People whose hand is paralysed after a stroke or an injury need it opened and closed many times a day, at home or in a clinic, to keep the joints free and help movement return. They need a soft pneumatic glove that moves all four fingers and the thumb.

A carer must be able to put it on a limp or clenched left hand, and to leave any digit out of an exercise. Most of the palm stays bare, so that the wearer can feel and hold things. The glove is used indoors, against skin and sweat. An existing pump cabinet supplies the air, through one hose, and sets time and pressure.

| Subject | Target or limit |
|---|---|
| Volume | 20,000 a year |
| Hand | 200 to 220 mm long, 86 mm or more across; finger joints some 35 to 40 mm apart |
| Travel from straight | fingers 70°, 85° and 60° from the root out; thumb 45° and 60° |
| Fastest stroke | 1 s |
| Resistance, at the tip of the straight digit | 2 N a finger, 3 N the thumb |
| Travel past straight | 5° at most |
| Air | -0.6 to +1 bar, relief at 1.3 bar; 8 to 15 L/min |
| Cabinet's coupling | takes an 8 mm spigot with one 6 x 1.2 mm O-ring |
| Height over the back of a straight finger | 30 mm at most |
| Mass, without cabinet | 200 g at most |
| Life | 100,000 strokes |

**Design reasoning**

**What a stiff finger asks**

The hardest joint is the root of the middle finger. Its tip mount is 96.5 mm away, so 2 N asks 2 x 96.5 = 193 N mm. The thumb's root asks 3 x 54.5 = 164 N mm. There are fourteen joints to drive, three on each finger and two on the thumb.

**Pushing from the back**

The palm must stay bare, so nothing can pull from inside the hand. I push from the back. A row of rigid mounts stands on the cloth of each digit, with an air bellows between each pair. Air lengthens the bellows, the cloth under them holds its length, and the digit curls. Vacuum draws it straight. The wearer's own joints are the hinges, so the glove needs no pivots to line up.

| Option | Size and result | Verdict |
|---|---|---|
| One bellows along the whole finger | About 101 mm long on the middle finger. The pressure at which a column of folds buckles falls with length squared: (23/101)² = 5% of a 23 mm one | Buckles long before 1 bar |
| One bellows a joint, 16 mm crest, 10 mm root | 12.5 N x 14 mm = 175 N mm at 1 bar | Under 193 N mm |
| One a joint, 26 mm crest | With 2.6 mm of plate and cloth below it and 2.25 mm of clearance, it stands 30.9 mm over the finger | Over the 30 mm limit |
| One a joint, 19.5 mm crest, 13.2 mm root | 20 N x 14 mm = 280 N mm at 1 bar | Chosen |

**Torque at the joints**

The mean diameter of the folds, at mid-wall, is 15.95 mm, so 1 bar gives 0.1 x π/4 x 15.95² = 20 N. The bellows' axis lies 12 mm over the cloth. The 2 mm cloth bends about its inner face, which makes the lever 14 mm.

The folds resist. At an estimated 0.52 N/mm they take 0.52 x (14² + 15.95²/8) = 118 N mm a radian, or about 2.1 N mm a degree.

| Joint | Needed, N mm | Given straight | Given at mid stroke |
|---|---|---|---|
| Middle finger, root | 193 | 280 | 207 |
| Index, root | 187 | 256 | 193 |
| Middle finger, middle | 115 | 280 | 192 |
| Finger, end | 37 | 280 | 218 |
| Thumb, root | 164 | 280 | 233 |

The index has less because the back of the hand is arched. Its mounts are rolled by 28° and stand 24° off the axes of its first two joints, which shortens the lever to 14 x cos 24° = 12.8 mm.

Opening is weaker: 0.6 bar of vacuum gives 168 N mm, and 153 N mm on the index.

**Two spans fit five digits**

A mount is 16 mm long (14 mm at the tip). Folds of 23 and 17 mm put the bending lines 33 to 39 mm apart, close to the wearer's joints. Two moulds therefore grade all five digits: nine long bellows and five short ones. Both are blown straight, so the vented glove lies open for a limp hand to slip in.

The folds alone would let a finger bend back by 18°. So each cover has a hollow rib on its crown, and on all but the tip mounts a 2 mm arm runs on from it over the folds, to within 1.6 mm of the next rib. As drawn, arm and rib meet before the joint is 5° past straight. The arms come in two lengths, like the folds. On a curled digit they stand free behind the joint, so their upper edges are rounded.

**Holding a thin neck without glue**

At the relief pressure a bellows pushes with 26 N, and its neck is only 0.4 mm thick. Three features share the work:

- The neck's last 2.2 mm is a lip of 11.7 mm bore. It stretches 9% over a 12.74 mm ring on the fitting, and that is the seal.
- A 14.6 mm bead behind the mount's end wall keeps the neck from being pulled out under vacuum. The push goes into the fitting and the mount's face.
- That wall squeezes the neck onto the fitting by about a tenth of its thickness.

The mount splits on the bellows' axis. A digit's whole chain of bellows and fittings is laid in from above and closed with two screws a mount.

**Fixing a mount to foam**

A sewn flange has no room: the little finger's backing is 26 mm wide and a mount 22 mm. Instead, a plate inside the glove sends four studs through the cloth, and these are heat-staked in the mount's base. The plate is 16 mm wide, which leaves 5 mm a side for an edge seam that reaches 4.5 mm in.

**Leaving a digit out**

The cabinet has one socket. A distributor on the back of the wrist splits the hose into five tubes, each with a bought quarter-turn stopcock. A two-way stopcock would trap the air of a curled digit and lock a paralysed finger under pressure. These are three-way: shut, they close the feed and vent the digit through a 0.6 mm hole in their side, in an estimated second. The tubes run over the back of the hand with bends of 10 mm radius. The thumb's fitting is an elbow, which turns its tube toward the back of the hand.

**Pieces and how they are made**

At 20,000 gloves a year, dies, moulds and lasts suit every shaped piece.

| Pieces | Material | Process and what it asks |
|---|---|---|
| Body, finger backs, backings, strap, wrist band | 2 mm stretch neoprene fabric | Steel-rule die; flat panels that meet edge to edge |
| Five caps | same | Stretched over a last, then trimmed |
| 14 mounts and 5 tip mounts, base and cover each, 9 of the covers with a long stop arm and 5 with a short one; 19 stud plates | ABS | Injection moulding; walls mostly 1.1 mm or more, but 0.6 mm beside the screw heads; 1° draft |
| 9 long and 5 short bellows | Polyether-ester elastomer | Blow moulding; 0.4 mm wall, round folds |
| 9 joiners, 5 tip plugs, 4 nipples, 1 elbow | ABS | Injection moulding; no parting line may cross a sealing ring |
| Distributor and end cap | ABS | Injection moulding, then ultrasonic welding |

The folds are strained by an estimated quarter at full bend. LDPE can't be expected to bear that 100,000 times, so the bellows are of an elastomer: a polyether-ester boot grade, of about 125 MPa modulus for the long bellows and 85 MPa for the short. The fold rate above presumes those moduli.

Bought parts are 38 screws of 1.7 x 7 mm, the stopcocks, polyurethane tube and hose, sewing thread, and a hose plug with its O-ring.

**Order of assembly, and service**

1. Sew backs and backings to the body, and push the stud plates through from inside.
2. Sew on the caps while only the flat plates are in the way. Add the wrist band and strap.
3. Stake the bases on over a finger-shaped last.
4. Push the bellows onto their fittings, lay in the chains and screw on the covers.
5. Fit valves, distributor and tubes. A webbing keeper sewn to the wrist band holds the distributor.

To change a bellows, the digit's covers are unscrewed and its chain lifts out.

**Check against the brief**

| Target | Verdict |
|---|---|
| Resistance at the straight digit | Met in closing: the index is tightest, 256 against 187 N mm. Missed in opening, with 153 |
| Travel | Missed under full resistance: finger roots stall at about 40 to 50° of 70°, and middle joints short of 85°. Without load, to be tested. Wider bellows would help here and in opening, but take more air, which the 1 s stroke cannot spare even at 15 L/min: does the buyer put force before speed? |
| 1 s stroke | Missed at 8 L/min, and by the sum at 15 with a metre of hose; to be tested. Bellows, fittings and tubes hold an estimated 93 mL straight and 47 mL more in full bend. From 0.6 bar of vacuum to 1 bar they take 2 x 140 - 0.4 x 93 = 243 mL of free air: 0.97 s at 15 L/min, but 1.8 s at 8 L/min. 1 s asks at least 0.243 x 60 = 14.6 L/min, and the cabinet's own hose adds to that. At 4 mm bore a metre takes 1.6 x 12.6 = 20 mL more, which makes 1.05 s at 15 L/min: can the buyer raise the flow to suit the hose? |
| 5° past straight | Met only at the drawn sizes: near their top, 26.1 mm from the bending line, the stops stand 1.74 mm apart and meet at 1.74/26.1 rad = 3.8°. On the index the lever is 23.8 mm, which makes 4.2° and leaves 0.34 mm of gap to spare. The seam between two mounts can't be trusted to hold that, so the arms must be moulded longer and trimmed to fit, or made adjustable. Without stops the long folds close up after 23 - 15.4 = 7.6 mm; at 23.75 mm from the bending line that is 18°. The folds resist 5° with only 10 N mm, so no useful vacuum setting would hold the limit. How far cloth and finger give behind the stops is to be tested |
| Air pressure | Missed by the sum. Straight, the long bellows buckles at about 2π x 0.52/23 = 0.14 N/mm², or 1.4 bar, barely above the relief; stretched by an 85° bend to 23 + 14 x 1.48 = 44 mm, it buckles at about 0.7 bar. A guide must keep each bellows from bowing, which the stops' arms can't do once the digit curls. How it follows folds that grow from 23 to 44 mm has still to be worked out, and tested in full bend |
| Coupling | Met: 8 mm spigot with a 6 x 1.2 mm O-ring |
| Height 30 mm | Met: from the plate's inner face it is 24.4 mm to the crests and 27.1 mm to the top of the stops. The guides must stay within the 2.9 mm left |
| Mass 200 g | About 185 g without the guides, an estimate, which leaves them 15 g; to be weighed |
| Hand size; putting it on | To be tested on hands, limp and clenched |
| Skin and sweat | Not shown: neoprene and ABS plates lie on the skin, and the screws are of blackened steel. Skin-safe grades and a rustproof screw must be chosen, then tried in sweat |
| Any digit left out | Met: one valve each |
| Palm bare | Met for most of it: one 21 mm strap crosses it, and the cuff covers its heel and the ball of the thumb. But the caps put 2 mm of neoprene over the finger pads: if wearers feel too little through it, the caps must be opened there |
| 100,000 strokes | To be tested, above all on the folds |
| 20,000 a year | The processes suit the moulded pieces, at most 19 x 20,000 = 380,000 of a kind. Not shown for sewing, staking and screwing, whose hours a glove must be added up |

Two more weak spots remain. The backing lies about 10 mm outside the joints, so a full fist (215°, or 3.75 rad) asks about 38 mm more of it. The finger can hardly slide deeper into its cap, whose sloping crown the middle finger's tip already touches as drawn, so the neoprene must stretch by nearly all of this. The torques above leave out its pull, which must be calculated before the panels are settled. The sealing lips may also relax with time, so every glove is leak-tested and first samples need an ageing test.

The model that follows lacks the guides and the longer or adjustable arms. I release no glove before they are designed and tested and the buyer has chosen between force and speed.

design.py (build123d, millimetres) builds the pieces and their assembly, and ends with product, the parts list, where each made piece names the folder of its shop programs. Its other words: bodies: what moves as one, the first standing still; joins: how the copies of a body hold; joints: a tree, each at 0 in the pose drawn; order: each copy with the way it comes from, and how far; show: about six seconds of the product at work; stands: false if it is held, hung or bolted down; mounted: what a wall, door or bench holds; slings: cloth or cord fast to two bodies; yearly: how many are made in a year; spec: the ratings, loads, sizes and flows of such a product; drives: what moves each axis; tools: tool points with their payload. Part 1 of 2:

FILE: design.py
import functools
import math

from build123d import *


# A left-hand air glove. The hand's own frame has the back of the glove on z = 0, the palm up,
# the fingers toward -x and the thumb toward -y. A mount's frame stands on the cloth, with x
# toward the finger tip and z away from the finger. The pump cabinet is a unit of its own and is left out.
LIFT, HAND_ROLL = 27.29, 14
HAND = Pos(0, 0, LIFT) * Rot(HAND_ROLL, 0, 0)
ON_BACK, FLIP = Rot(0, 180, 0), Rot(180, 0, 0)

# Cloth: one layer throughout; its panels meet edge to edge in flat seams
CLOTH = 2  # stretch neoprene between two knitted faces; it bends about the inner one, which gives little along a finger
TAPE = 1  # hook tape and webbing
LABEL = 0.5
SEAM_X = 9  # from the middle of a root mount to the seam in front of it
# digit: its stall's width at the mouth and at the tip; from the last mount but one back to the mouth, and from the tip mount on to the end;
# room in the cap at the mouth, and how full its crown stays toward the tip
STALLS = {"thumb": (31, 27, 10, 19, 28, 2), "index": (32, 31, 10, 16, 17, 4.5), "middle": (30, 31, 10, 17, 16, 5), "ring": (28, 28, 9, 16, 14, 4), "little": (26, 26, 9, 14, 13, 4)}
TIP_FLAT = 6  # the straight between the two rounds of a stall's end
SLIT_X, SLIT_W, SLIT_DEPTH = 10, 6.5, 11  # the crescent between a cap and its band; on ring and little finger
THUMB_MOUTH_SLANT = 16  # the crown of the thumb's cap ends so far ahead of its seam
STITCH, WAIST = 2, 0.6  # between two stitches a row draws in to that share of its thickness
SEAM_BITE, SEAM_DIP = 4.5, 0.55  # an overedge seam reaches so far over the backing, and sinks in so far between two stitches
SEAM_LOOP = [(-SEAM_BITE, -0.1), (-SEAM_BITE / 2, -0.4), (0.2, -0.45), (0.65, 0.4), (0.5, 1.8), (-0.6, 2.2), (-0.3, 0.2)]  # its thread, round the backing's edge and onto the cap
ZIGZAG_W, ZIGZAG_D = 3, 0.9

# Mounts
MOUNT_W, MOUNT_L, TIP_L = 22, 16, 14
AXIS_H, LEDGE_H, ARCH_R = 12, 14, 9
ARCH_BLEND, ARCH_EDGE_R = 1, 0.4
WALL, DRAFT, CORNER_R = 1.1, 1, 0.8
SCREW_Y, SCREW_D, SCREW_L, HEAD_D, HEAD_H = 9, 1.7, 7, 3.2, 1.4
PILOT_D, PILOT_L, CLEAR_D, BOSS_D = 1.3, 7, 2, 4
ROOM_R, INSIDE_R = 7.7, 0.5
PAD_L, PAD_GAP = 6, 13.6  # a pad inside the cover backs each screw's recess
PEG_D, PEG_H, PEG_PLAY = 1.8, 1.2, 0.15
# Stops: a rib on each cover's crown, with an arm over the folds ahead, which meets the next rib about 4 degrees past straight
STOP_W, STOP_FOOT, STOP_UNDER, STOP_TOP = 6, 20, 22.5, 24.5  # levels over the cloth: in the crown, clear of the folds, and the top
STOP_INSET, STOP_GAP = 0.5, 1.6  # from a mount's end to its rib, and from an arm's end to the next rib

# Stud plates: each clamps the cloth to the whole floor of a base
PLATE_L, PLATE_W, PLATE_T, PLATE_R = 14, 16, 1.4, 3
PLATE_SINK = 0.8  # staking draws it so far into the foam
DIMPLE_D, DIMPLE_H = 4, 0.5  # its gate lies in this, off the skin
STUD_D, STUD_PITCH, STUD_PLAY, STUD_ROOT = 2.5, (6, 8), 0.1, 0.3
EYE_D = STUD_D  # the holes in the cloth
STAKE_D, STAKE_H, STUD_PROUD = 3.8, 1.5, 3.6  # a head, and the length of stud that it is formed from

# Bellows: blow-moulded straight, in one mould for each length, of a thermoplastic elastomer
BELLOWS_GRADE = "polyether-ester elastomer TPC-ET, boot grade, black"
BELLOWS_RESIN = "TPC-ET"
CREST_D, ROOT_D = 19.5, 13.2
SKIN, FOLD_R = 0.4, 0.3  # the wall, and the radius inside a crest or a root; folds stack at 1.4 each
BORE_D = ROOT_D - 2 * SKIN
LENGTHS = {"long": (23, 11, 125), "short": (17, 8, 85)}  # the length of the folds, their number, and the resin's modulus in MPa, which gives both nearly one rate
FOLD_RATE = 0.52  # N/mm along the axis over the first half of a stroke; the folds stiffen as they flatten
NECK_D, NECK_L = ROOT_D, 5
BEAD_D, BEAD_FROM, BEAD_TO = 14.6, 1.2, 3.2  # a ring blown into each neck catches behind the mount's end wall
SEAL_D = 12.5  # past the bead a neck is blown narrower, and seals by its stretch over the spigot; it is drawn as blown
LEVER = AXIS_H + CLOTH  # from a bellows' axis to the face about which the cloth bends
FOLDS_L = {span: run for span, (run, *_) in LENGTHS.items()}

# Air fittings
SPIGOT_D, SPIGOT_L, SPIGOT_BORE, COLLAR_D = BORE_D + 0.04, NECK_L + 0.5, 10.4, 13.3  # a spigot reaches through the mount's end wall
NOSE_D = SEAL_D - 2 * SKIN - 0.2  # its tip enters the unstretched neck
SEAT_D = NECK_D - 0.04  # that wall squeezes the neck onto it by a tenth of its thickness
FLANGE_D, FLANGE_L = 15, 1.2  # a nipple bears with it on the root mount's rear wall
TUBE_D, TUBE_BORE, HOSE_D, HOSE_BORE = 5, 3, 6, 4
TUBE_BEND_R = 2 * TUBE_D
# digit, in the order of the outlets: from its outlet and from its nipple to the corners of its tube's two bends, and how far between these its valve sits
ROUTES = {"index": (12, 10, 0.48), "thumb": (10.5, 47, 0.4), "middle": (11.5, 8, 0.66), "ring": (15, 13, 0.45), "little": (21, 14, 0.57)}
TAIL_L, TAIL_GRIP, BARB, TAIL_WALL = 6, 0.3, 0.15, 1
TAIL_ROOT = 0.3  # the radius at the foot of a moulded tail
ELBOW_X, ELBOW_TURN = 11.5, -14  # from the middle of the mount to the elbow's tail, and its turn toward the hand
VALVE_L, VALVE_D, STEM_D, LEVER_L, LEVER_H = 22, 8, 5, 14, 2.8  # a lever lies lower than the mounts, which bear a resting hand
VENT_D = 0.6  # a shut valve lets its digit's air out through this
KEEPER_W, KEEPER_FOOT = 10, 6
HOSE_L = 26

# Distributor: a block across the back of the wrist, measured from its middle outlet
BLOCK_W, BLOCK_H, BLOCK_R, BLOCK_END_R = 17, 13, 4, 3.6
BLOCK_NEAR, BLOCK_FAR = -28, 32  # the far end
BLOCK_WALL, END_CAP_L = 1.2, 1.6  # the wall at the open end; the chamber's draft thickens it toward the other
PORT_PITCH, PORTS, INLET_Y = 8, 5, 12
MANIFOLD = Pos(119, -4.5, -CLOTH - BLOCK_H / 2) * Rot(0, 0, 32)

# Cuff
CUFF_TOP = Pos(80, 30, 48) * Rot(0, 0, 30) * Rot(0, 8, 0) * Rot(-11, 0, 0) * FLIP  # the outer flap, on the heel of the palm
THUMB_BALL = Pos(54.5, -18, 55) * Rot(0, 0, 223) * Rot(0, -1, 0) * Rot(-38, 0, 0) * FLIP  # the slope over the ball of the thumb
BAND_SEAM = [(-21, -17), (-82, -39)]  # on that slope
CUFF_ULNAR = Pos(80, 58.5, 20) * Rot(0, 0, -2) * Rot(96, 0, 0)  # the wall on the little finger's side
BAND_RADIAL = Pos(117, -13, 14) * Rot(0, 0, 26) * Rot(-90, 0, 0)  # the wrist band on the thumb's side
CUFF_R, CUFF_EDGE_R, CUFF_THUMB_R, BAND_R = 11, 6, 8, 10
STRAP_W, PATCH_L, PATCH_W = 21, 22, 13
STRAP_END = CUFF_TOP * Pos(16, -14, -CLOTH - TAPE)
TAB_L, TAB_W = 36, 12  # the hook tapes that close the cuff and the wrist band
CUFF_TAB, BAND_TAB = CUFF_TOP * Pos(-4, -1, CLOTH), CUFF_ULNAR * Pos(16, -4, -TAPE)
TAG_L, TAG_W = 10, 13
TAG_PLACE = CUFF_TOP * Pos(28, 10, 0) * FLIP

INDEX_ROLL, INDEX_CREASE = 28, 12  # the back of the hand is arched: it turns up by that angle, so far from the index's middle
INDEX_EDGE = 13  # from the index's middle to the edge that carries the palm strap
finger_root = lambda x, y, spread, roll=0: Pos(x, y, INDEX_CREASE * math.sin(math.radians(roll))) * Rot(0, 0, spread) * Rot(-roll, 0, 0) * ON_BACK
# digit: the root mount's frame, and the span of each bellows. Short spans grade the stalls to the fingers; over the knuckles
# Ring and little finger fan out so far that their straight stalls lie side by side
DIGITS = {
    "thumb": (Pos(58.5, -21.5, 41) * Rot(0, 0, 225) * Rot(-82, 0, 0), ["short", "long"]),
    "index": (finger_root(32, -24.5, 5, INDEX_ROLL), ["short", "long", "long"]),
    "middle": (finger_root(31, -1, -9), ["long", "long", "long"]),
    "ring": (finger_root(32, 24.5, -14), ["short", "long", "long"]),
    "little": (finger_root(56, 47.5, -15), ["short", "short", "long"]),
}
FINGERS = list(DIGITS)[1:]


def chain(digit):
    """The frames of a digit's mounts and of its bellows, from the root out."""
    root, layout = DIGITS[digit]
    mounts, spans = [root], []
    for k, span in enumerate(layout):
        spans.append(mounts[-1] * Pos((MOUNT_L + FOLDS_L[span]) / 2, 0, AXIS_H))
        length = TIP_L if k == len(layout) - 1 else MOUNT_L
        mounts.append(spans[-1] * Pos((FOLDS_L[span] + length) / 2, 0, -AXIS_H))
    return mounts, spans


MOUNTS = {digit: chain(digit)[0] for digit in DIGITS}
SPANS = {digit: chain(digit)[1] for digit in DIGITS}


def spot(frame, x=0, y=0, z=0):
    return (frame * Pos(x, y, z)).position


def way(frame, x=0, y=0, z=0):
    return spot(frame, x, y, z) - frame.position


def facet(origin, x_dir, inward):
    return Plane(origin, x_dir, inward).location


def knee(digit, k):
    """The frame about whose y a span bends: on the cloth's inner face, under the middle of its folds."""
    return SPANS[digit][k] * Pos(0, 0, -LEVER)


# ---------------------------------------------------------------- die-cut cloth

STUDS = GridLocations(*STUD_PITCH, 2, 2).local_locations


class Pattern:
    """A die-cut panel and the way it lies on the hand. facets: its flat stretches, each a frame on the
    outer face with z into the cloth. radii: of that face, where it rolls from one to the next; None where the two lie in one plane.
    corners: (facet, x, y) or (facet, x, y, radius), round the outline. mounts: (facet, frame) of each mount whose studs pass through it."""

    def __init__(self, facets, radii, corners, thick=CLOTH, mounts=()):
        self.facets, self.thick, self.lies, self.rolls = facets, thick, [facets[0]], []
        for here, there, radius in zip(facets, facets[1:], radii):
            a, b = Plane(here), Plane(there)
            if (line := a.z_dir.cross(b.z_dir)).length < 1e-6:
                self.lies.append(self.lies[-1])
                continue
            ahead = line.cross(a.z_dir).normalized()
            ahead *= (b.origin - a.origin).dot(b.z_dir) / ahead.dot(b.z_dir)
            angle, side = a.z_dir.get_angle(b.z_dir), math.copysign(1, -ahead.dot(b.z_dir))
            crease = a.origin + ahead + (b.origin - a.origin).project_to_line(line)
            start = facet(crease - ahead.normalized() * radius * math.tan(math.radians(angle / 2)), ahead, a.z_dir)
            self.rolls.append(Roll(self.lies[-1].inverse() * start, start, side * angle, radius, thick))
            self.lies.append(self.rolls[-1].lie(self.rolls[-1].length))
        self.corners, self.outline = self.flat(corners), self.line(corners, close=True)
        self.eyes = [tuple((self.lies[k].inverse() * mount * stud).position)[:2] for k, mount in mounts for stud in STUDS]

    def flat(self, corners):
        """Such corners in the flat: x, y, radius."""
        return [(*tuple(spot(self.lies[k].inverse() * self.facets[k], x, y))[:2], sum(radius)) for k, x, y, *radius in corners]

    def line(self, corners, close=False):
        """A line through such corners, in the flat."""
        flat = self.flat(corners)
        points, radii = [c[:2] for c in flat], [c[2] for c in (flat if close else flat[1:-1])]
        with BuildLine(mode=Mode.PRIVATE) as line:
            FilletPolyline(*points, radius=radii, close=close) if any(radii) else Polyline(*points, close=close)
        return line.wire()

    def worn(self, point, first=0):
        """The frame on the hand of a point of the flat, on the facet first or beyond."""
        lie = self.lies[first]
        for roll in self.rolls[first:]:
            if (u := spot(roll.flat.inverse(), *point).X) < 0:
                break
            lie = roll.lie(min(u, roll.length))
        return lie * Pos(point)

    def stretches(self):
        """The flat, parted into the faces that stay flat and those that roll."""
        rest, flats, rolled = Face(self.outline, [Pos(eye) * Wire.make_circle(EYE_D / 2) for eye in self.eyes]), [], []
        for roll in self.rolls:
            strip = Face.make_rect(roll.length, 400, Plane(roll.flat * Pos(roll.length / 2, 0, 0)))
            rolled.append((rest & strip).faces().sort_by_distance(roll.flat.position)[0])
            rim = rolled[-1].edges().sort_by(Axis(roll.flat.position, way(roll.flat, 1)))
            sides = (rest - rolled[-1]).faces()
            flats.append(sides.sort_by_distance(rim[0] @ 0.5)[0])
            rest = sides.sort_by_distance(rim[-1] @ 0.5)[0]
        return [*flats, rest], rolled

    def solids(self):
        """The panel, stretch by stretch."""
        flats, rolled = self.stretches()
        lies = [self.lies[0], *(roll.lie(roll.length) for roll in self.rolls)]
        return [*(lie * Solid.extrude(face, (0, 0, self.thick)) for lie, face in zip(lies, flats)),
                *(roll.wrapped(roll.flat.inverse() * face) for roll, face in zip(self.rolls, rolled))]


class Roll:
    """One rolled stretch of a panel: where it starts in the flat and on the hand, its angle and radius."""

    def __init__(self, flat, start, angle, radius, thick):
        self.flat, self.start, self.angle, self.thick = flat, start, angle, thick
        self.radius = math.copysign(radius, angle)
        self.length = math.radians(angle) * (self.radius - thick / 2)

    def at(self, u):
        return self.start * Pos(0, 0, self.radius) * Rot(0, -self.angle * u / self.length, 0) * Pos(0, 0, -self.radius)

    def lie(self, u):
        """Where the flat's origin lies for the cloth u into the roll."""
        return self.at(u) * (self.flat * Pos(u, 0, 0)).inverse()

    def wrapped(self, face):
        """The solid that this face of the flat becomes."""
        chord = lambda p: (self.radius * math.sin(math.radians(self.angle) * (p.X / self.length - 0.5)), p.Y)
        edges = []
        for edge in face.outer_wire().edges():
            points, run = [chord(edge @ (k / 10)) for k in range(11)], edge @ 1 - edge @ 0
            straight = edge.geom_type == GeomType.LINE and min(abs(run.X), abs(run.Y)) < 1e-6
            edges.append(Edge.make_line(points[0], points[-1]) if straight else Edge.make_spline(points, parameters=list(range(11))))
        middle = self.at(self.length / 2)
        arc = Edge.make_three_point_arc(*(spot(middle.inverse() * self.at(self.length * k), y=-200) for k in (-0.1, 0.5, 1.1)))
        prism = Solid.extrude(Face(Wire(edges)), (0, 0, 2 * self.radius)).moved(Pos(0, 0, -self.radius))
        skin = (Face.extrude(arc, (0, 400, 0)) & prism).face()
        return middle * Solid.thicken(skin, self.thick, normal_override=(0, 0, 1))


def panel(pattern):
    stretches = pattern.solids()
    with BuildPart() as cloth:
        add(stretches[0].fuse(*stretches[1:], tol=1e-4) if stretches[1:] else stretches[0])
    return cloth.part


def on_facet(k, frame, point, radius=0):
    """The corner of a panel that lies at a point of the hand."""
    return (k, *tuple(spot(frame.inverse(), *point))[:2], radius)


THUMB_WALL = MOUNTS["thumb"][0] * FLIP
# finger: the edges of its back, from the seam at the root to the stall, on the thumb's side and on the other, as mount, x, y, radius.
# Neighbours meet edge to edge as far as their webs
BACK_EDGES = {
    "index": ([(0, SEAM_X, -INDEX_EDGE), (1, 9, -INDEX_EDGE, 20)], [(0, SEAM_X, INDEX_CREASE)]),
    "middle": ([(0, SEAM_X, -13.9), (2, -20, -27.1), (2, -20.5, -22, 1), (2, -12, -23.5, 1), (2, -13.5, -19, 3)], [(0, SEAM_X, 12.5), (1, 3, 13, 20), (1, 12, 14.8, 20)]),
    "ring": ([(0, SEAM_X, -13.4), (1, 0, -15.3, 40)], [(0, SEAM_X, 15)]),
    "little": ([(0, SEAM_X, -13)], [(0, SEAM_X, 11.5)]),
}
THUMB_ROOT = (10.5, -20)  # the edges of its stall where that runs back to the cuff


def body_pattern():
    """The back of the hand and the cuff, in one: a flap comes round the little finger's side, and a wider one wraps the root of the thumb and laps over it."""
    index = MOUNTS["index"][0] * Pos(-20, 0, 0) * FLIP
    lip = CUFF_TOP * Pos(0, -28, 0) * Rot(0, 0, 30) * Rot(-38, 0, 0) * Pos(0, -4, 0)
    facets = [CUFF_TOP * Pos(0, 0, CLOTH + TAPE), CUFF_ULNAR, Pos(80, 20, 0), index, THUMB_WALL, THUMB_BALL, CUFF_TOP, lip]
    roots = {finger: [spot(MOUNTS[finger][0], *edge[0][1:]) for edge in BACK_EDGES[finger]] for finger in FINGERS}
    knuckles = [on_facet(2, facets[2], point) for finger in ("little", "ring", "middle") for point in reversed(roots[finger])]
    knuckles += [on_facet(3, index, point) for point in reversed(roots["index"])]
    under_flap = [(0, 30, 12, 5), (0, -33, 12, 3), (0, -35, -20, 30), (0, -42, -34, 4), (0, -22, -32, 10), (1, -17, 6, 10), (1, -12, -19, 8)]  # but for its front edge
    thumb_wrap = [(3, 7, INDEX_EDGE, 3), (4, SEAM_X, THUMB_ROOT[1]), (4, SEAM_X, THUMB_ROOT[0] + 0.5), (4, 21, 12, 2), (6, -64, 22, 20), (6, -38, 9, 20), (6, -25, -5, 8)]
    outer_flap = [(6, -31, -33, 7), (7, -18, 3, 12), (7, 17, -5, 30), (6, 39, -4, 10), (6, 41, 14, 40), (5, -83, -30, 6), *((5, *end) for end in reversed(BAND_SEAM)), (5, -10.5, -13, 2), (5, -11.5, 0, 0.8), (5, -9.5, 0, 0.8)]
    wrist = [(4, -8, -1, 3), (4, -24, -10, 6), (4, -24, -35, 3), (4, -10, -30, 0.8), (3, -15, -6, 3), (2, -9, -26.5, 3), (2, 20, -24, 20), (2, 45, -6, 3), (2, 42, 28, 20), (1, 39, -6, 20)]
    mounts = [(3, MOUNTS["index"][0]), *((2, MOUNTS[finger][0]) for finger in FINGERS[1:]), (4, THUMB_WALL)]
    radii = [CUFF_R, CUFF_EDGE_R, 10, CUFF_EDGE_R, CUFF_EDGE_R, CUFF_THUMB_R, CUFF_R]
    return Pattern(facets, radii, under_flap + knuckles + thumb_wrap + outer_flap + wrist, mounts=mounts)


def back_pattern(digit):
    """The back of a finger from its knuckle to its stall."""
    frames = [MOUNTS[digit][0].inverse() * mount for mount in MOUNTS[digit][:-1]]
    (width, _, mouth, *_), (near, far), last = STALLS[digit], BACK_EDGES[digit], len(frames) - 1
    seam = [(last, -mouth, -width / 2), (last, -mouth, INDEX_CREASE if digit == "index" else width / 2)]
    corners = [(k, x, -y, *radius) for k, x, y, *radius in (*near, *seam, *reversed(far))]
    return Pattern([frame * FLIP for frame in frames], [None] * last, corners, mounts=[(k, frames[k]) for k in range(1, last)])


def stall_pattern(digit):
    """The backing of a stall, under a digit's last two mounts. The thumb's runs on to the cuff."""
    mouth_w, tip_w, mouth, tip, *_ = STALLS[digit]
    before, here, beyond = (MOUNTS[digit][-2].inverse() * mount for mount in MOUNTS[digit][-3:])
    side = [(-2, -mouth, mouth_w / 2, 0), (-1, tip, tip_w / 2, (tip_w - TIP_FLAT) / 2)]
    corners = side + [(k, x, -y, radius) for k, x, y, radius in reversed(side)]
    facets = [here * FLIP, beyond * FLIP]
    if digit == "thumb":
        facets = [before * FLIP, *facets]
        corners += [(0, SEAM_X, THUMB_ROOT[1]), (0, SEAM_X, THUMB_ROOT[0]), (1, -mouth, THUMB_ROOT[0], 1)]
    return Pattern(facets, [None] * (len(facets) - 1), corners, mounts=[(-2, here), (-1, beyond)])


def strap_pattern():
    """From the hook patch on the cuff, down across the palm and through the web of the thumb to the edge of the hand back; its root runs on along the index."""
    slope, hollow = (Pos(at) * Rot(0, 0, 52) * Rot(0, -fall, 0) * FLIP for at, fall in (((28, 2, 36), 40), ((28, 2, 28), 9)))
    web = MOUNTS["index"][0] * Pos(-2, -INDEX_EDGE, -CLOTH) * FLIP * Rot(90, 0, 0)
    w = STRAP_W / 2
    corners = [(0, 14, -w + 1, 4), (0, 24, w + 1, 4), (0, -38, w, 40), (2, -21, w + 1, 8), (3, -9, 0), (3, 41, 0), (3, 41, 2, 1), (3, 11, 3.5, 4), (2, -22, 2 - w, 12), (0, -43, -w, 20)]
    return Pattern([STRAP_END, slope, hollow, web], [20, 24, 8], corners)


def wrist_band_pattern():
    """Sewn to the outer flap, it is drawn round the back of the wrist and hooks onto the far side, which tightens the cuff."""
    facets = [THUMB_BALL, BAND_RADIAL, Pos(105, 20, -CLOTH), CUFF_ULNAR * Pos(16, -4, -CLOTH - TAPE)]
    hidden = [(2, 30, -8), (3, 21, 8, 5), (3, -21, 8, 5), (2, -21, -30)]
    return Pattern(facets, [BAND_R, BAND_R, CUFF_EDGE_R + CLOTH], [*((0, *end) for end in BAND_SEAM), (1, 30, 3), *hidden, (1, -37, -6, 20)])


def keeper_pattern():
    """A loop of webbing over the distributor, standing on z = 0"""
    half, top = BLOCK_W / 2 + TAPE, BLOCK_H + TAPE
    foot = lambda s: Pos(s * (half + KEEPER_FOOT), 0, TAPE) * FLIP
    leg = lambda s: Pos(s * half, 0, top / 2) * Rot(0, -s * 90, 0)
    corners = [(0, 0, -KEEPER_W / 2), (0, 0, KEEPER_W / 2), (4, 0, KEEPER_W / 2), (4, 0, -KEEPER_W / 2)]
    facets = [foot(-1), leg(-1), Pos(0, 0, top) * FLIP, leg(1), foot(1)]
    return Pattern(facets, [1.5, BLOCK_R + TAPE, BLOCK_R + TAPE, 1.5], corners, TAPE)


def patch_pattern(length, width, thick, radius=1):
    return Pattern([Location()], [], [(0, sx * length / 2, sy * width / 2, radius) for sx, sy in ((1, 1), (-1, 1), (-1, -1), (1, -1))], thick)


PATTERNS = {
    "glove_body": body_pattern,
    "palm_strap": strap_pattern,
    "wrist_band": wrist_band_pattern,
    **{f"{digit}_back": functools.partial(back_pattern, digit) for digit in FINGERS},
    **{f"{digit}_stall": functools.partial(stall_pattern, digit) for digit in DIGITS},
    "keeper": keeper_pattern,
    "hook_patch": lambda: patch_pattern(PATCH_L, PATCH_W, TAPE),
    "hook_tab": lambda: patch_pattern(TAB_L, TAB_W, TAPE),
    "tag": lambda: patch_pattern(TAG_L, TAG_W, LABEL, 0.5),
}


def make_cloth(name):
    return panel(PATTERNS[name]())


# ---------------------------------------------------------------- finger caps and seams

CAP_SKIRT, CAP_NOSE = 5, 13  # a cap's arches spring so far under its backing, and its end rounds off over this length
CAP_SNUB = {"thumb": 5}  # its tall cap is so much fuller at the tip
LAST_STEPS = [-2.5, -1, 0.5, 2.5, 5, 8, 11.5, 15, *range(19, 80, 4)]  # from the end of a finger last to each of its sections


def cap_place(digit):
    """A cap's frame in that of the last mount but one: on the end joint's knee, with z toward the finger."""
    return MOUNTS[digit][-2].inverse() * knee(digit, -1) * FLIP


def cap_legs(digit):
    """The lengths from the end joint's knee back to the mouth and on to the tip."""
    run, (_, _, mouth, tip, *_) = cap_place(digit).position.X, STALLS[digit]
    return run + mouth, run + (TIP_L - MOUNT_L) / 2 + tip


def finger_last(digit):
    """The room in a cap, which flattens and narrows toward the tip. It runs on past the mouth and under the backing."""
    (mouth_w, tip_w, _, _, room, fullness), (behind, ahead) = STALLS[digit], cap_legs(digit)
    start, end = -behind, ahead - 1.4 * CLOTH
    with BuildPart() as last:
        for back in (step for step in LAST_STEPS if step < end - start + 8):
            rise = 1 - max(1 - back / (end - start), 0) ** fullness
            high = CAP_SKIRT + room * rise + CAP_SNUB.get(digit, 0) * max(math.tanh(back / 7), 0) * (1 - rise)
            rim = ((tip_w + (mouth_w - tip_w) * back / (end - start)) / 2 - 1.15 * CLOTH) ** 2 * (1 - max(1 - back / CAP_NOSE, 0) ** 2.6)
            half = math.sqrt(rim / (1 - (CAP_SKIRT / high) ** 2))
            with BuildSketch(Plane(Pos(end - back, 0, -CAP_SKIRT) * Plane.YZ.location)):
                with BuildLine():
                    EllipticalCenterArc((0, 0), half, high, 0, arc_size=180)
                    Polyline((-half, 0), (-half - 1, -24), (half + 1, -24), (half, 0))
                make_face()
        loft()
    return last.part


def cap_cuts(digit):
    """What the knife takes from a stretched cap, seen from the side: all under the backing, all behind the mouth, and the crescent."""
    (behind, ahead), (_, _, mouth, _, room, _) = cap_legs(digit), STALLS[digit]
    top = room + CLOTH
    root = cap_place(digit).inverse() * Pos(0, 0, -CLOTH) * FLIP
    rim = [Vector(-behind - CAP_NOSE, 0, 0), Vector(ahead + CAP_NOSE, 0, 0)]
    slant = THUMB_MOUTH_SLANT * (digit == "thumb")
    edge = [(slant * (k / 8) ** 1.4 - mouth, top * k / 8) for k in (range(10) if slant else (9,))]
    cuts = [[*rim, Vector(rim[-1].X, 0, -30), Vector(rim[0].X, 0, -30)], [spot(root, x, z=z) for x, z in [(-mouth, -2), *edge, (-mouth - 30, 3 * top), (-mouth - 30, -2)]]]
    if not slant:
        crescent = [(SLIT_X - SLIT_W * k / 6, top - SLIT_DEPTH * (1 - (k / 6) ** 1.4)) for k in range(7)]
        cuts.append([spot(root, x, z=z) for x, z in [*crescent, (SLIT_X - SLIT_W, 2 * top), (SLIT_X, 2 * top)]])
    return [[(point.X, point.Z) for point in cut] for cut in cuts]


def make_cap(digit):
    """The pocket for a digit: one panel, which a finger's has slit ahead of its band."""
    crown = finger_last(digit).faces().sort_by_distance((0, 0, STALLS[digit][4]))[0]
    with BuildPart() as cap:
        thicken(crown, CLOTH)
        for outline in cap_cuts(digit):
            with BuildSketch(Plane.XZ):
                Polygon(*outline, align=None)
            extrude(amount=STALLS[digit][0], both=True, mode=Mode.SUBTRACT)
    return cap.part


def stitches(pattern, line, section, first=0):
    """A row of stitches along a line of the flat. section: draws it at a stitch or between two, on a plane with y into the cloth."""
    count = round(line.length / STITCH) * 2
    rings = []
    for k in range(count + 1):
        frame = pattern.worn(line @ (k / count), first)
        ahead = way(frame, *(line % (k / count)))
        rings.append(section(Plane(frame.position, way(frame, z=1).cross(ahead), ahead), k % 2))
    row = Solid.make_loft(rings, ruled=True)
    with BuildPart() as seam:
        add(row if row.volume > 0 else Solid(row.wrapped.Reversed()))
    return seam.part


def lockstitch(d):
    return lambda plane, between: Wire.make_circle(d / 2 * (WAIST if between else 1), plane)


def overlock(plane, between):
    return Wire.make_polygon([plane.from_local_coords((x - SEAM_DIP * between, y + SEAM_DIP * between * (y < CLOTH / 2))) for x, y in SEAM_LOOP])


def make_overedge(digit, at_tip=True):
    """The seam round a stall: from the end joint round the tip, or round the mouth. The two runs lap by a stitch."""
    pattern, (mouth_w, tip_w, mouth, tip, *_), sense = stall_pattern(digit), STALLS[digit], 1 if at_tip else -1
    joint = (MOUNT_L + FOLDS_L[DIGITS[digit][1][-1]]) / 2
    end = (-1, tip, tip_w / 2, (tip_w - TIP_FLAT) / 2) if at_tip else (-2, -mouth - SEAM_BITE / 2, -mouth_w / 2, SEAM_BITE + 1)
    side = [(-2, joint - STITCH / 2 * sense, sense * (mouth_w + tip_w) / 4, 0), end]
    return stitches(pattern, pattern.line(side + [(k, x, -y, radius) for k, x, y, radius in reversed(side)]), overlock)


def make_box_stitch():
    pattern, x, y = strap_pattern(), PATCH_L / 2 - 0.5, PATCH_W / 2 - 0.5
    return stitches(pattern, pattern.line([(0, 0.3, y), (0, x, y, 1.2), (0, x, -y, 1.2), (0, -x, -y, 1.2), (0, -x, y, 1.2), (0, -0.3, y)]), lockstitch(1.1))


def make_band_stitch(front):
    """It hems an edge of the wrist band."""
    pattern = wrist_band_pattern()
    line = [(0, -23, -20), (1, -34.5, -6, 20), (2, -18.5, -30)] if front else [(0, -79.5, -41), (1, 27.5, 3, 10), (2, 27.5, -8.5)]
    return stitches(pattern, pattern.line(line), lockstitch(1.4))


def make_cuff_stitch():
    """It runs round the edge of the cuff's outer flap, from the thumb on."""
    pattern = body_pattern()
    line = [(5, 19.5, 1), (6, -60.5, 23, 12), (6, -36.5, 11.5, 22), (6, -22, -4, 10), (6, -27.5, -31.5, 5), (7, -17, 6, 9), (7, 16.5, -2, 30), (6, 36, -2.5, 8), (6, 38, 14, 30), (5, -79, -30)]
    return stitches(pattern, pattern.line(line), lockstitch(1.1), first=5)


def make_zigzag_stitch():
    """It sets the wrist band onto the cuff."""
    start, end = (Vector(point) for point in BAND_SEAM)
    count, across = round((end - start).length / STITCH), (end - start).normalized().cross(Vector(0, 0, 1))
    points = [start + (end - start) * k / count + across * ZIGZAG_W * (k % 2 - 0.5) for k in range(1, count)]
    with BuildPart() as zigzag:
        add(Solid.make_loft([Wire.make_circle(ZIGZAG_D / 2, Plane(point, (0, 0, 1), end - start)) for point in points], ruled=True))
    return zigzag.part


def make_tag_stitch():
    """A zigzag over the tag's edge."""
    with BuildPart() as zigzag:
        with BuildLine() as path:
            FilletPolyline(*[(TAG_L / 2 + (1.5 if k % 2 else -2.5), TAG_W * (k / 6 - 0.5), LABEL / 2) for k in range(7)], radius=0.5)
        with BuildSketch(Plane(path.wire() @ 0, z_dir=path.wire() % 0)):
            Circle(0.4)
        sweep()
    return zigzag.part


# ---------------------------------------------------------------- mounts

def drafted(length, width, z, amount, radius=CORNER_R):
    """A block that narrows from the level z."""
    with BuildPart() as block:
        with BuildSketch(Plane.XY.offset(z)):
            RectangleRounded(length, width, radius)
        extrude(amount=amount, taper=DRAFT)
    return block.part


def axial(d, x0, x1, z=0):
    return Solid.make_cylinder(d / 2, x1 - x0, Plane((x0, 0, z), z_dir=(1, 0, 0)))


def seat(closed):
    """Where the bellows' necks pass the end walls."""
    return axial(SEAT_D, -30, 0 if closed else 30, AXIS_H)


def base_pocket(length):
    block = drafted(length - 2 * WALL, MOUNT_W - 2 * WALL, AXIS_H, WALL - AXIS_H, PEG_D / 2)
    with BuildPart() as pocket:
        add(block)
        with Locations((0, 0, AXIS_H)), PolarLocations(SCREW_Y, 2, 90):
            Cone(BOSS_D / 2 + 0.1, BOSS_D / 2 - 0.1, AXIS_H, align=(Align.CENTER, Align.CENTER, Align.MAX), mode=Mode.SUBTRACT)
        fillet(pocket.edges().group_by(Axis.Z)[0], INSIDE_R)
    return pocket.part


def make_base(length=MOUNT_L, closed=False):
    """The lower half of a mount, staked to the cloth by a stud plate."""
    block, pocket = drafted(length, MOUNT_W, AXIS_H, -AXIS_H), base_pocket(length)
    with BuildPart() as base:
        add(block)
        add([pocket, seat(closed)], mode=Mode.SUBTRACT)
        with Locations((0, SCREW_Y, AXIS_H), (0, -SCREW_Y, AXIS_H)):
            Hole(PILOT_D / 2)
            with Locations((0, 0, -PILOT_L)):  # the tapered shank of its core pin
                Cone(SCREW_D / 2, SCREW_D / 2 - 0.1, AXIS_H - PILOT_L, align=(Align.CENTER, Align.CENTER, Align.MAX), mode=Mode.SUBTRACT)
        with Locations((0, 0, WALL)), Locations(STUDS):
            Hole((STUD_D + STUD_PLAY) / 2)
    return base.part


PLATE_Z = PLATE_SINK - CLOTH


def make_stud_plate(staked=True):
    """It lies inside the glove, sunk into the foam; its four studs pass through the cloth and are heat-staked in the base"""
    head = Solid.make_cone(STAKE_D / 2, STAKE_D / 2 - 0.2, STAKE_H)
    height = WALL - PLATE_Z + (0 if staked else STUD_PROUD)
    with BuildPart() as plate:
        with BuildSketch(Plane.XY.offset(PLATE_Z)):
            RectangleRounded(PLATE_L, PLATE_W, PLATE_R)
        extrude(amount=-PLATE_T, taper=DRAFT)
        fillet(plate.edges().group_by(Axis.Z)[0], CORNER_R)
        with Locations((0, 0, PLATE_Z - PLATE_T)):
            Cone(DIMPLE_D / 2, DIMPLE_D / 2 - DIMPLE_H, DIMPLE_H, align=(Align.CENTER, Align.CENTER, Align.MIN), mode=Mode.SUBTRACT)
        with Locations((0, 0, PLATE_Z)), Locations(STUDS):
            Cone(STUD_D / 2, STUD_D / 2 - height * math.tan(math.radians(DRAFT)), height, align=(Align.CENTER, Align.CENTER, Align.MIN))
        fillet([edge for edge in plate.edges().filter_by(GeomType.CIRCLE).filter_by_position(Axis.Z, PLATE_Z - 0.01, PLATE_Z + 0.01) if edge.is_closed], STUD_ROOT)
        if staked:
            with Locations((0, 0, WALL)), Locations(STUDS):
                add(head)
    return plate.part


def cover_room(length):
    """The hollow of a cover: round at the beads, and oval between the screws."""
    block = drafted(length - 2 * WALL, MOUNT_W, AXIS_H, ARCH_R)
    with BuildPart() as room:
        add(block)
        add(axial(2 * ROOM_R, -length, length, AXIS_H), mode=Mode.INTERSECT)
        fillet([edge for edge in room.edges() if edge.center().Z > AXIS_H + 1 and abs(edge.center().X) > 1], INSIDE_R)
        with BuildSketch(Plane.YZ), Locations((0, AXIS_H)):
            Circle(ARCH_R)
            Ellipse(PAD_GAP / 2, ROOM_R + 0.4, mode=Mode.SUBTRACT)
        extrude(amount=PAD_L / 2, both=True, mode=Mode.SUBTRACT)
    return room.part


def stop_rib(length, span=None):
    """The stop on a cover's crown. Ahead of a span it runs on as an arm over the folds."""
    start, end = STOP_INSET - length / 2, length / 2 + (FOLDS_L[span] + STOP_INSET - STOP_GAP if span else -STOP_INSET)
    block = drafted(end - start, STOP_W, STOP_FOOT, STOP_TOP - STOP_FOOT)
    with BuildPart() as rib:
        add(Pos((start + end) / 2, 0, 0) * block)
        fillet(rib.edges().group_by(Axis.Z)[-1], ARCH_EDGE_R)
        if span:
            with Locations((length / 2, 0, STOP_UNDER)):
                Box(40, 2 * STOP_W, 10, align=(Align.MIN, Align.CENTER, Align.MAX), mode=Mode.SUBTRACT)
    return rib.part


def make_cover(length=MOUNT_L, closed=False, span=None):
    """The upper half of a mount: an arch between two screw ledges, with a stop on its crown. span: the folds that its arm covers."""
    block, room, rib = drafted(length, MOUNT_W, AXIS_H, ARCH_R + 1), cover_room(length), stop_rib(length, span)
    hollow = drafted(length - 4 * WALL, STOP_W - 2 * WALL, AXIS_H, STOP_TOP - WALL - AXIS_H)  # it keeps the rib's walls thin
    with BuildPart() as cover:
        with BuildSketch(Plane.YZ) as arch:
            with Locations((0, AXIS_H)):
                Circle(ARCH_R)
            Rectangle(MOUNT_W + 2, LEDGE_H, align=(Align.CENTER, Align.MIN))
            fillet([v for v in arch.vertices() if abs(v.X) < ARCH_R and abs(v.Y - LEDGE_H) < 0.01], ARCH_BLEND)
        extrude(amount=length, both=True)
        add(block, mode=Mode.INTERSECT)
        fillet([e for e in cover.edges() if e.center().Z > LEDGE_H - 0.01 and abs(e.center().X) > length / 2 - 0.3], ARCH_EDGE_R)
        add([room, seat(closed)], mode=Mode.SUBTRACT)
        add(rib)
        add(hollow, mode=Mode.SUBTRACT)
        with Locations((0, SCREW_Y, LEDGE_H), (0, -SCREW_Y, LEDGE_H)):
            Hole(CLEAR_D / 2)
            Cone(HEAD_D / 2 + 0.2, HEAD_D / 2 + 0.35, ARCH_R, align=(Align.CENTER, Align.CENTER, Align.MIN), mode=Mode.SUBTRACT)
        inset = 2 * (WALL + PEG_PLAY) + PEG_D
        with Locations((0, 0, AXIS_H)), GridLocations(length - inset, MOUNT_W - inset, 2, 2):  # pegs in the base's corners
            Cone(PEG_D / 2 - 0.2, PEG_D / 2, PEG_H, align=(Align.CENTER, Align.CENTER, Align.MAX))
    return cover.part


def turned(*profile):
    """A round piece about X, from points (x, diameter) or (x, diameter, radius of that corner)."""
    with BuildPart() as piece:
        with BuildSketch() as section:
            Polygon(*[(x, d / 2) for x, d, *_ in profile], align=None)
            for x, d, radius in (point for point in profile if len(point) > 2):
                fillet(section.vertices().sort_by_distance((x, d / 2))[0], radius)
        revolve(axis=Axis.X)
    return piece.part


def solid_of(profile):
    """The same, filled to the axis."""
    return turned((profile[0][0], 0), *profile, (profile[-1][0], 0))


def make_screw():
    """A thread-forming pan head screw with a cross recess."""
    blank = turned((-SCREW_L, 0), (-SCREW_L, 0.3), (1.4 - SCREW_L, SCREW_D), (0, SCREW_D), (0, HEAD_D), (0.8, HEAD_D), (HEAD_H, 2.2), (HEAD_H, 0))
    with BuildPart() as screw:
        add(blank, rotation=(0, -90, 0))
        with BuildSketch(Plane.XY.offset(HEAD_H)):
            Rectangle(1.8, 0.45)
            Rectangle(0.45, 1.8)
        extrude(amount=-0.8, mode=Mode.SUBTRACT)
    return screw.part


# ---------------------------------------------------------------- bellows

def bellows_skin(span, inside=False, past=0):
    """The outside of a bellows, or the air in it, along its axis: round crests and roots, with straight flanks between them. Its origin is its middle."""
    inset, (length, count, _) = SKIN * inside, LENGTHS[span]
    pitch, crest_r, root_r = length / count, FOLD_R + SKIN - inset, FOLD_R + inset
    crest_y, root_y = CREST_D / 2 - FOLD_R - SKIN, ROOT_D / 2 + FOLD_R
    flank = math.atan2(crest_y - root_y, pitch / 2) + math.asin((2 * FOLD_R + SKIN) / math.hypot(crest_y - root_y, pitch / 2))
    arc = lambda y, r, a, b: Edge.make_three_point_arc(*((abs(r) * math.sin(t), y + r * math.cos(t)) for t in (a, (a + b) / 2, b)))
    folds = [(k * pitch / 2, arc(crest_y, crest_r, -flank, flank) if k % 2 else arc(root_y, -root_r, -flank, flank)) for k in range(1, 2 * count)]
    rings = [(0, arc(root_y, -root_r, 0, flank)), *folds, (length, arc(root_y, -root_r, -flank, 0))]
    circle = lambda s, point: Pos(s - length / 2, 0, 0) * Edge.make_circle(point.Y, Plane.YZ.offset(point.X))
    band = lambda s, edge: Pos(s - length / 2, 0, 0) * Face.revolve(edge, 360, Axis.X)
    faces = [band(s, edge) for s, edge in rings]
    for (s, edge), (t, following) in zip(rings, rings[1:]):
        faces.append(band(s, Edge.make_line(edge @ 1, following @ 0 + Vector(t - s, 0))))
    neck = [(0, NECK_D), (BEAD_FROM + 0.6 * inset, NECK_D), ((BEAD_FROM + BEAD_TO) / 2, BEAD_D), (BEAD_TO - inset, SEAL_D), (NECK_L + past, SEAL_D)]
    for s, out in ((0, -1), (length, 1)):
        start, *bead, end = (Vector(out * x, d / 2 - inset) for x, d in neck)
        faces += [*(band(s, edge) for edge in (Edge.make_line(start, bead[0]), Edge.make_three_point_arc(*bead), Edge.make_line(bead[-1], end))), Face(Wire(circle(s, end)))]
    return Solid(Shell(faces))


def make_bellows(span):
    """The drive of one joint."""
    outer, air = bellows_skin(span), bellows_skin(span, inside=True, past=2)
    with BuildPart() as bellows:
        add(outer)
        add(air, mode=Mode.SUBTRACT)
    return bellows.part


# ---------------------------------------------------------------- air fittings

def spigot(x):
    """The profile of a spigot for a bellows' neck, from its tip over a sealing ring, which stretches the neck's end, back to its shoulder at x."""
    ring = x + 1
    return [(x + SPIGOT_L, NOSE_D), (x + NECK_L, SPIGOT_D - 0.02), (ring + 0.8, SPIGOT_D + 0.04), (ring, SPIGOT_D + 2 * BARB), (ring - 0.4, SPIGOT_D + 0.04), (x, SPIGOT_D + 0.06, 0.2)]


def tail(x, bore=TUBE_BORE, root=0):
    """The profile of a barbed tail for a tube of that bore, from its root at x to its tip toward -x."""
    d = bore + TAIL_GRIP
    return [(x, d, root) if root else (x, d), (x - TAIL_L + 2.5, d), (x - TAIL_L + 2.4, d + 2 * BARB), (x - TAIL_L, d - 0.1)]


def tail_bore(bore=TUBE_BORE):
    return bore + TAIL_GRIP - 2 * TAIL_WALL


SHOULDER = MOUNT_L / 2 - NECK_L
STOP = MOUNT_L / 2 - WALL - 0.2
NIPPLE_BODY = [*spigot(SHOULDER), (SHOULDER, COLLAR_D), (FLANGE_L + 0.3 - STOP, COLLAR_D - 0.2), (FLANGE_L - STOP, FLANGE_D), (0.1 - STOP, FLANGE_D),
               (-STOP, SEAT_D - 0.2), (0.4 - MOUNT_L / 2, SEAT_D - 0.3)]
NIPPLE_ROOM = [(SHOULDER + SPIGOT_L, SPIGOT_BORE), (-STOP + 0.5, SPIGOT_BORE - 0.3, INSIDE_R)]
NIPPLE_BORE = [(-MOUNT_L / 2 - TAIL_L, tail_bore()), (-STOP + 0.5, tail_bore() + 0.14), *reversed(NIPPLE_ROOM)]
TIP_SHOULDER, TIP_STOP = TIP_L / 2 - NECK_L, WALL + 0.2 - TIP_L / 2
PLUG_BORE = [(TIP_STOP + 1.4, SPIGOT_BORE - 0.2, INSIDE_R), (TIP_SHOULDER + SPIGOT_L, SPIGOT_BORE)]


def make_joiner():
    """It joins two bellows inside a mount."""
    half = [(0, SPIGOT_BORE - 0.2), (SHOULDER + SPIGOT_L, SPIGOT_BORE), *spigot(SHOULDER), (SHOULDER, COLLAR_D), (0, COLLAR_D + 0.1)]
    return turned(*half, *[(-x, *rest) for x, *rest in half[-2:0:-1]])


def make_tip_plug():
    """It shuts the last bellows, and bears on the tip mount's end wall."""
    return turned(*spigot(TIP_SHOULDER), (TIP_SHOULDER, COLLAR_D), (TIP_STOP, COLLAR_D - 0.2), (TIP_STOP, 0), (PLUG_BORE[0][0], 0), *PLUG_BORE)


def make_nipple():
    """It leads the branch tube into the first bellows."""
    return turned(*NIPPLE_BODY, *tail(-MOUNT_L / 2, root=TAIL_ROOT), *NIPPLE_BORE)


ELBOW_D = 6
ELBOW_TAIL = Pos(-ELBOW_X, ELBOW_D / 2 + 0.5, 0) * Rot(0, 0, -90)
ELBOW_PLACE = Pos(0, 0, AXIS_H) * Rot(ELBOW_TURN, 0, 0)


def elbow_cores(past=0):
    main = turned((SHOULDER + SPIGOT_L + past + 0.01, 0), (SHOULDER + SPIGOT_L + past + 0.01, SPIGOT_BORE), *NIPPLE_ROOM, (-STOP + 0.5, 2.8), (-ELBOW_X - 1.4, 2.6), (-ELBOW_X - 1.4, 0))
    return main, ELBOW_TAIL * axial(tail_bore(), -TAIL_L - past - 1, ELBOW_D / 2 + 0.5)


def make_elbow():
    """The thumb's nipple, which turns its tube toward the back of the hand."""
    end = -ELBOW_X - ELBOW_D / 2
    body = turned((SHOULDER + SPIGOT_L, 0), *NIPPLE_BODY, (-MOUNT_L / 2 - 0.2, ELBOW_D), (end + 0.5, ELBOW_D), (end, ELBOW_D - 1.5), (end - 0.1, 0))
    branch = ELBOW_TAIL * turned((ELBOW_D / 2, 0), (ELBOW_D / 2, 4.6), (0.1, 4.6), *tail(0, root=TAIL_ROOT), (-TAIL_L, 0))
    cores = elbow_cores()
    with BuildPart() as elbow:
        add([body, branch])
        add(cores, mode=Mode.SUBTRACT)
    return elbow.part


PORT_Y = [PORT_PITCH * (k - PORTS // 2) for k in range(PORTS)]
PORT_X = BLOCK_W / 2 + 0.5
ACROSS = Plane.ZX.rotated((0, 90, 0))  # sections of the distributor, with their normal along its length


def block_section(inset=0):
    return RectangleRounded(BLOCK_W - 2 * inset, BLOCK_H - 2 * inset, BLOCK_R - inset)


def distributor_cores(past=0):
    """The chamber, the five outlets and the inlet."""
    with BuildPart() as chamber:
        with BuildSketch(ACROSS.offset(BLOCK_FAR)) as mouth:
            add(block_section(BLOCK_WALL))
        extrude(amount=BLOCK_NEAR + 2 - BLOCK_FAR, taper=DRAFT)
        fillet(chamber.edges().group_by(Axis.Y)[0], 1)
        extrude(mouth.sketch, amount=past + 1)
    tip = PORT_X + TAIL_L
    pin = lambda bore: solid_of([(4, tail_bore(bore) - 0.2), (tip, tail_bore(bore)), (tip + past + 1, tail_bore(bore))])
    return chamber.part, [Pos(0, y, 0) * Rot(0, 0, 180) * pin(TUBE_BORE) for y in PORT_Y], Pos(0, INLET_Y, 0) * pin(HOSE_BORE)


def make_distributor():
    """A hollow block with one wide inlet and five even outlets; its closed end stands out on the thumb's side."""
    port = lambda bore: solid_of([(-4, bore + 2), (0.1 - PORT_X, bore + 2), *tail(-PORT_X, bore, TAIL_ROOT)])
    outlet, inlet, (chamber, outlets, way_in) = port(TUBE_BORE), port(HOSE_BORE), distributor_cores()
    with BuildPart() as distributor:
        with BuildSketch(ACROSS.offset(BLOCK_NEAR)):
            add(block_section())
        extrude(amount=BLOCK_FAR - BLOCK_NEAR)
        fillet(distributor.edges().group_by(Axis.Y)[0], BLOCK_END_R)
        with Locations([(0, y, 0) for y in PORT_Y]):
            add(outlet)
        with Locations(Pos(0, INLET_Y, 0) * Rot(0, 0, 180)):
            add(inlet)
        for core in (chamber, *outlets, way_in):
            add(core, mode=Mode.SUBTRACT)
    return distributor.part

LIP_L, LIP_PLAY, LIP_WALL = 2.5, 0.1, 1.2
EAR = 2.5  # the end cap stands so far out at each side, which traps the keeper between it and the ports
DIRECTOR_W, DIRECTOR_H, DIRECTOR_ANGLE = 0.6, 0.4, 60  # the ridge that starts the weld


def make_end_cap():
    """It is welded by ultrasound onto the distributor's open end, where its lip locates it; the energy director is drawn as moulded, and melts into the rim."""
    with BuildPart() as cap:
        with BuildSketch():
            RectangleRounded(BLOCK_W + 2 * EAR, BLOCK_H, BLOCK_R)
        extrude(amount=END_CAP_L, taper=DRAFT)
        fillet(cap.edges().group_by(Axis.Z)[-1], CORNER_R)
        with BuildSketch():
            add(block_section(BLOCK_WALL + LIP_PLAY))
        extrude(amount=-LIP_L, taper=3 * DRAFT)
        with BuildSketch(Plane.XY.offset(-LIP_L)):
            add(block_section(BLOCK_WALL + LIP_PLAY + LIP_WALL))
        extrude(amount=LIP_L, taper=DRAFT, mode=Mode.SUBTRACT)
        with BuildSketch(mode=Mode.PRIVATE) as seam:
            block_section(BLOCK_WALL / 2)
        with BuildSketch(Plane.XZ), Locations(((BLOCK_W - BLOCK_WALL) / 2, -DIRECTOR_H / 2)):
            Trapezoid(DIRECTOR_W, DIRECTOR_H, 90 - DIRECTOR_ANGLE / 2, rotation=180)
        sweep(path=seam.wire())
    return cap.part


def make_valve_body():
    """A bought three-way stopcock with barbed tails and a vent toward +y; its lever is toward +z, and its digit toward +x."""
    half = [(0, 5), (TAIL_L + 0.1 - VALVE_L / 2, 5), *tail(TAIL_L - VALVE_L / 2), (-VALVE_L / 2, tail_bore())]
    pipe = turned(*half, *[(-x, d) for x, d in half[:0:-1]])
    with BuildPart() as body:
        Cylinder(VALVE_D / 2, 9)
        add(pipe)
        add(axial(tail_bore(), -VALVE_L, VALVE_L), mode=Mode.SUBTRACT)
        add(Rot(0, 0, 90) * axial(VENT_D, 0, VALVE_D), mode=Mode.SUBTRACT)
        Cylinder(STEM_D / 2, 9, mode=Mode.SUBTRACT)
    return body.part


def make_valve_lever():
    """Its plug: open with the lever along the tube. A quarter turn brings the side branch to the digit and the main bore to the vent."""
    with BuildPart() as lever:
        Cylinder(STEM_D / 2, 9)
        with Locations((0, 0, -5)):
            Cylinder(STEM_D / 2 + 0.5, 1)
        with BuildSketch(Plane.XY.offset(4.5)):
            Circle(VALVE_D / 2 - 0.3)
            SlotOverall(LEVER_L, 2.6)
        extrude(amount=LEVER_H)
        fillet(lever.edges().group_by(Axis.Z)[-1], 0.5)
        add(axial(tail_bore() + 0.2, -STEM_D, STEM_D), mode=Mode.SUBTRACT)
        add(Rot(0, 0, -90) * axial(tail_bore(), 0, STEM_D), mode=Mode.SUBTRACT)
    return lever.part


def tube(path, d=TUBE_D, bore=TUBE_BORE):
    with BuildPart() as length:
        with BuildSketch(Plane(path @ 0, z_dir=path % 0)):
            Circle(d / 2)
            Circle(bore / 2, mode=Mode.SUBTRACT)
        sweep(path=path)
    return length.part


def route(digit):
    """The corners of a digit's air line, from its outlet to its nipple"""
    outlet = MANIFOLD * Pos(-PORT_X, PORT_Y[list(ROUTES).index(digit)], 0)
    nipple = MOUNTS[digit][0] * (ELBOW_PLACE * ELBOW_TAIL if digit == "thumb" else Pos(-MOUNT_L / 2, 0, AXIS_H))
    return outlet.position, spot(outlet, -ROUTES[digit][0]), spot(nipple, -ROUTES[digit][1]), nipple.position


def valve_place(digit):
    """On the straight of the line, with x toward the digit and the lever away from the hand."""
    _, a, b, _ = route(digit)
    return facet(a + (b - a) * ROUTES[digit][2], b - a, (b - a).cross(Vector(0, 0, -1)).cross(b - a))


VALVES = {digit: valve_place(digit) for digit in DIGITS}


def make_branch(digit, feed=False):
    """Cut tube from a digit's valve to its root mount, or to the distributor."""
    corners, shoulder = route(digit), VALVE_L / 2 - TAIL_L
    with BuildLine() as path:
        FilletPolyline(spot(VALVES[digit], -shoulder if feed else shoulder), *(corners[1::-1] if feed else corners[2:]), radius=TUBE_BEND_R)
    return tube(path.wire())


def make_hose():
    """The glove's own length of hose; the host's hose couples to its plug."""
    return tube(Edge.make_line((0, 0, 0), (HOSE_L, 0, 0)), HOSE_D, HOSE_BORE)


PLUG_D, GROOVE_X, RING_BORE, RING_CORD = 8, 13, 6, 1.2


def make_hose_plug():
    """A bought quick-coupling plug with an 8 mm spigot."""
    groove = [(GROOVE_X - 0.8, PLUG_D), (GROOVE_X - 0.8, RING_BORE), (GROOVE_X + 0.8, RING_BORE), (GROOVE_X + 0.8, PLUG_D)]
    return turned(*reversed(tail(0, HOSE_BORE)), (0, 9), (1, 11), (5, 11), (5, PLUG_D), (7, PLUG_D), (7, 6.4), (9, 6.4), (9, PLUG_D), *groove, (16, PLUG_D), (17, 6.6),
                  (17, tail_bore(HOSE_BORE)), (-TAIL_L, tail_bore(HOSE_BORE)))


def make_o_ring():
    with BuildPart() as ring:
        Torus((RING_BORE + RING_CORD) / 2, RING_CORD / 2)
    return ring.part


# ---------------------------------------------------------------- the hand that it is worn on: a jointed dummy in the wearer's place

PALM = {  # x: points y, z round that section
    8: [(-9, 11), (11, 11), (25, 13), (28, 14), (24, 16), (0, 14), (-17, 16), (-20, 14)],
    12: [(-11, 8), (12, 7), (30, 10), (35, 14), (29, 19), (0, 19), (-19, 19), (-25, 15)],
    20: [(-12, 6), (12, 5), (33, 8), (39, 15), (32, 23), (0, 23), (-20, 21), (-27, 15)],
    32: [(-12, 6), (14, 4), (38, 7), (46, 17), (36, 30), (2, 29), (-20, 23), (-28, 16)],
    44: [(-11, 5), (15, 4), (41, 7), (49, 20), (38, 36), (4, 37), (-18, 31), (-27, 17)],
    56: [(-10, 5), (18, 3), (44, 6), (53, 22), (40, 38), (4, 46), (-16, 38), (-23, 17)],
    68: [(-6, 5), (20, 3), (47, 6), (54, 24), (41, 38), (8, 47), (-7, 38), (-13, 18)],
    80: [(0, 5), (23, 3), (48, 6), (54, 24), (43, 38), (12, 46), (-2, 37), (-5, 18)],
}
WRIST = {
    80: PALM[80],
    86: [(0, 5), (23, 3), (48, 6), (54, 24), (43, 38), (14, 45), (-3, 37), (-7, 18)],
    96: [(-9, 4), (21, 3), (48, 6), (54, 23), (45, 36), (18, 43), (-8, 33), (-19, 18)],
    132: [(5, 4), (30, 3), (50, 6), (55, 21), (50, 34), (33, 37), (11, 24), (-1, 13)],
    160: [(17, 6), (38, 2), (58, 7), (64, 21), (57, 34), (39, 38), (20, 29), (13, 17)],
}
PADS = {"index": (10.5, 20), "middle": (13, 22), "ring": (11, 16), "little": (11, 18)}  # the cushion at a finger's root: half width, half length
# the ball of a digit: along its root mount, across it, depth, half across, half high
BALLS = {"thumb": [(-30, 3, 18, 4, 4), (-16, 1, 16, 12, 12), (0, 0, 15, 13, 12), (12, 0, 14.5, 11, 11), (20, 0, 14, 7, 8)]}
# The backing lies outside the finger's joints, so a finger slides deeper into its cap as it curls; once it fills the cap, the neoprene stretches.
# digit: each joint from the root out, and the tip, as mount, distance along it and radius
BONES = {"thumb": [(1, -14, 9), (2, -15, 7.5), (2, 2, 5.5)],
         "index": [(0, 24, 8.2), (2, -19, 7.4), (3, -15, 6.8), (3, -2, 5.6)],
         "middle": [(0, 28, 8.4), (2, -14, 7.4), (3, -15, 6.8), (3, -1, 5.6)],
         "ring": [(1, -12, 8), (2, -13, 6.4), (3, -13, 5.8), (3, -4, 4.2)],
         "little": [(1, -16, 7.2), (2, -12, 5.8), (3, -13, 5), (3, -5, 3.8)]}


def bone(digit, k):
    """A phalanx with round ends."""
    ends = BONES[digit][k:k + 2]
    a, b = (spot(MOUNTS[digit][mount], x, z=PLATE_Z - PLATE_T - radius) for mount, x, radius in ends)
    near, far, length = ends[0][2] - 0.2 * bool(k), ends[1][2], (b - a).length
    slant = math.acos((near - far) / length)
    with BuildPart() as phalanx:
        with BuildSketch(Plane(a, b - a, (b - a).cross(Vector(0, 1, 0)))):
            with BuildLine():
                root = RadiusArc((-near, 0), (near * math.cos(slant), near * math.sin(slant)), near)
                side = Line(root @ 1, (length + far * math.cos(slant), far * math.sin(slant)))
                end = RadiusArc(side @ 1, (length + far, 0), far)
                Line(end @ 1, root @ 0)
            make_face()
        revolve(axis=Axis(a, b - a))
        if not k and digit in PADS:
            across, reach = PADS[digit]
            add(Plane(a + (b - a) * 0.3, b - a, way(MOUNTS[digit][0], y=1).cross(b - a)) * scale(Solid.make_sphere(1), (reach, across, near - 1.5), mode=Mode.PRIVATE))
    return phalanx.part


def make_phalanx(digit, k):
    """It has a socket for the end of the phalanx before it."""
    whole, before = bone(digit, k), [bone(digit, k - 1)] if k else []
    with BuildPart() as phalanx:
        add(whole)
        for socket in before:
            add(socket, mode=Mode.SUBTRACT)
    return phalanx.part


def make_palm():
    """Palm, ball of the thumb and wrist, with a socket for each digit."""
    sockets = [make_phalanx(digit, 0) for digit in DIGITS]
    with BuildPart() as palm:
        for sections in (PALM, WRIST):
            for x, points in sections.items():
                with BuildSketch(Plane.YZ.offset(x)):
                    with BuildLine():
                        add(Edge.make_spline([Vector(point) for point in points], periodic=True, parameters=list(range(9))))
                    make_face()
            loft(ruled=sections is WRIST)
        for digit, sections in BALLS.items():
            for x, y, depth, across, high in sections:
                with BuildSketch(Plane(MOUNTS[digit][0] * Pos(x, y, -depth) * Rot(0, 90, 0))):
                    Ellipse(high, across)
            loft()
        add(sockets, mode=Mode.SUBTRACT)
    return palm.part


if __name__ == "__main__":
    at = {digit: [HAND * mount for mount in mounts] for digit, mounts in MOUNTS.items()}
    inner = [mount for digit in DIGITS for mount in at[digit][:-1]]
    tips = [at[digit][-1] for digit in DIGITS]
    spans = lambda kind: [HAND * frame for digit in DIGITS for frame, span in zip(SPANS[digit], DIGITS[digit][1]) if span == kind]
    on_axis, manifold, hose = Pos(0, 0, AXIS_H), HAND * MANIFOLD, HAND * MANIFOLD * Pos(PORT_X, INLET_Y, 0)
    cloth = {name: make_cloth(name) for name in PATTERNS}
    bellows = {span: make_bellows(span) for span in LENGTHS}
    base, tip_base, tip_cover, screw = make_base(), make_base(TIP_L, True), make_cover(TIP_L, True), make_screw()
    covers = {span: make_cover(span=span) for span in LENGTHS}
    carriers = lambda kind: [mount for digit in DIGITS for mount, span in zip(at[digit], DIGITS[digit][1]) if span == kind]
    stud_plate, joiner, tip_plug, nipple = make_stud_plate(), make_joiner(), make_tip_plug(), make_nipple()
    valve_body, valve_lever = make_valve_body(), make_valve_lever()
    assembly = Compound(children=[
        HAND * cloth["glove_body"],  # Glove body-1
        HAND * cloth["wrist_band"],  # Wrist band-1
        HAND * cloth["palm_strap"],  # Palm strap-1
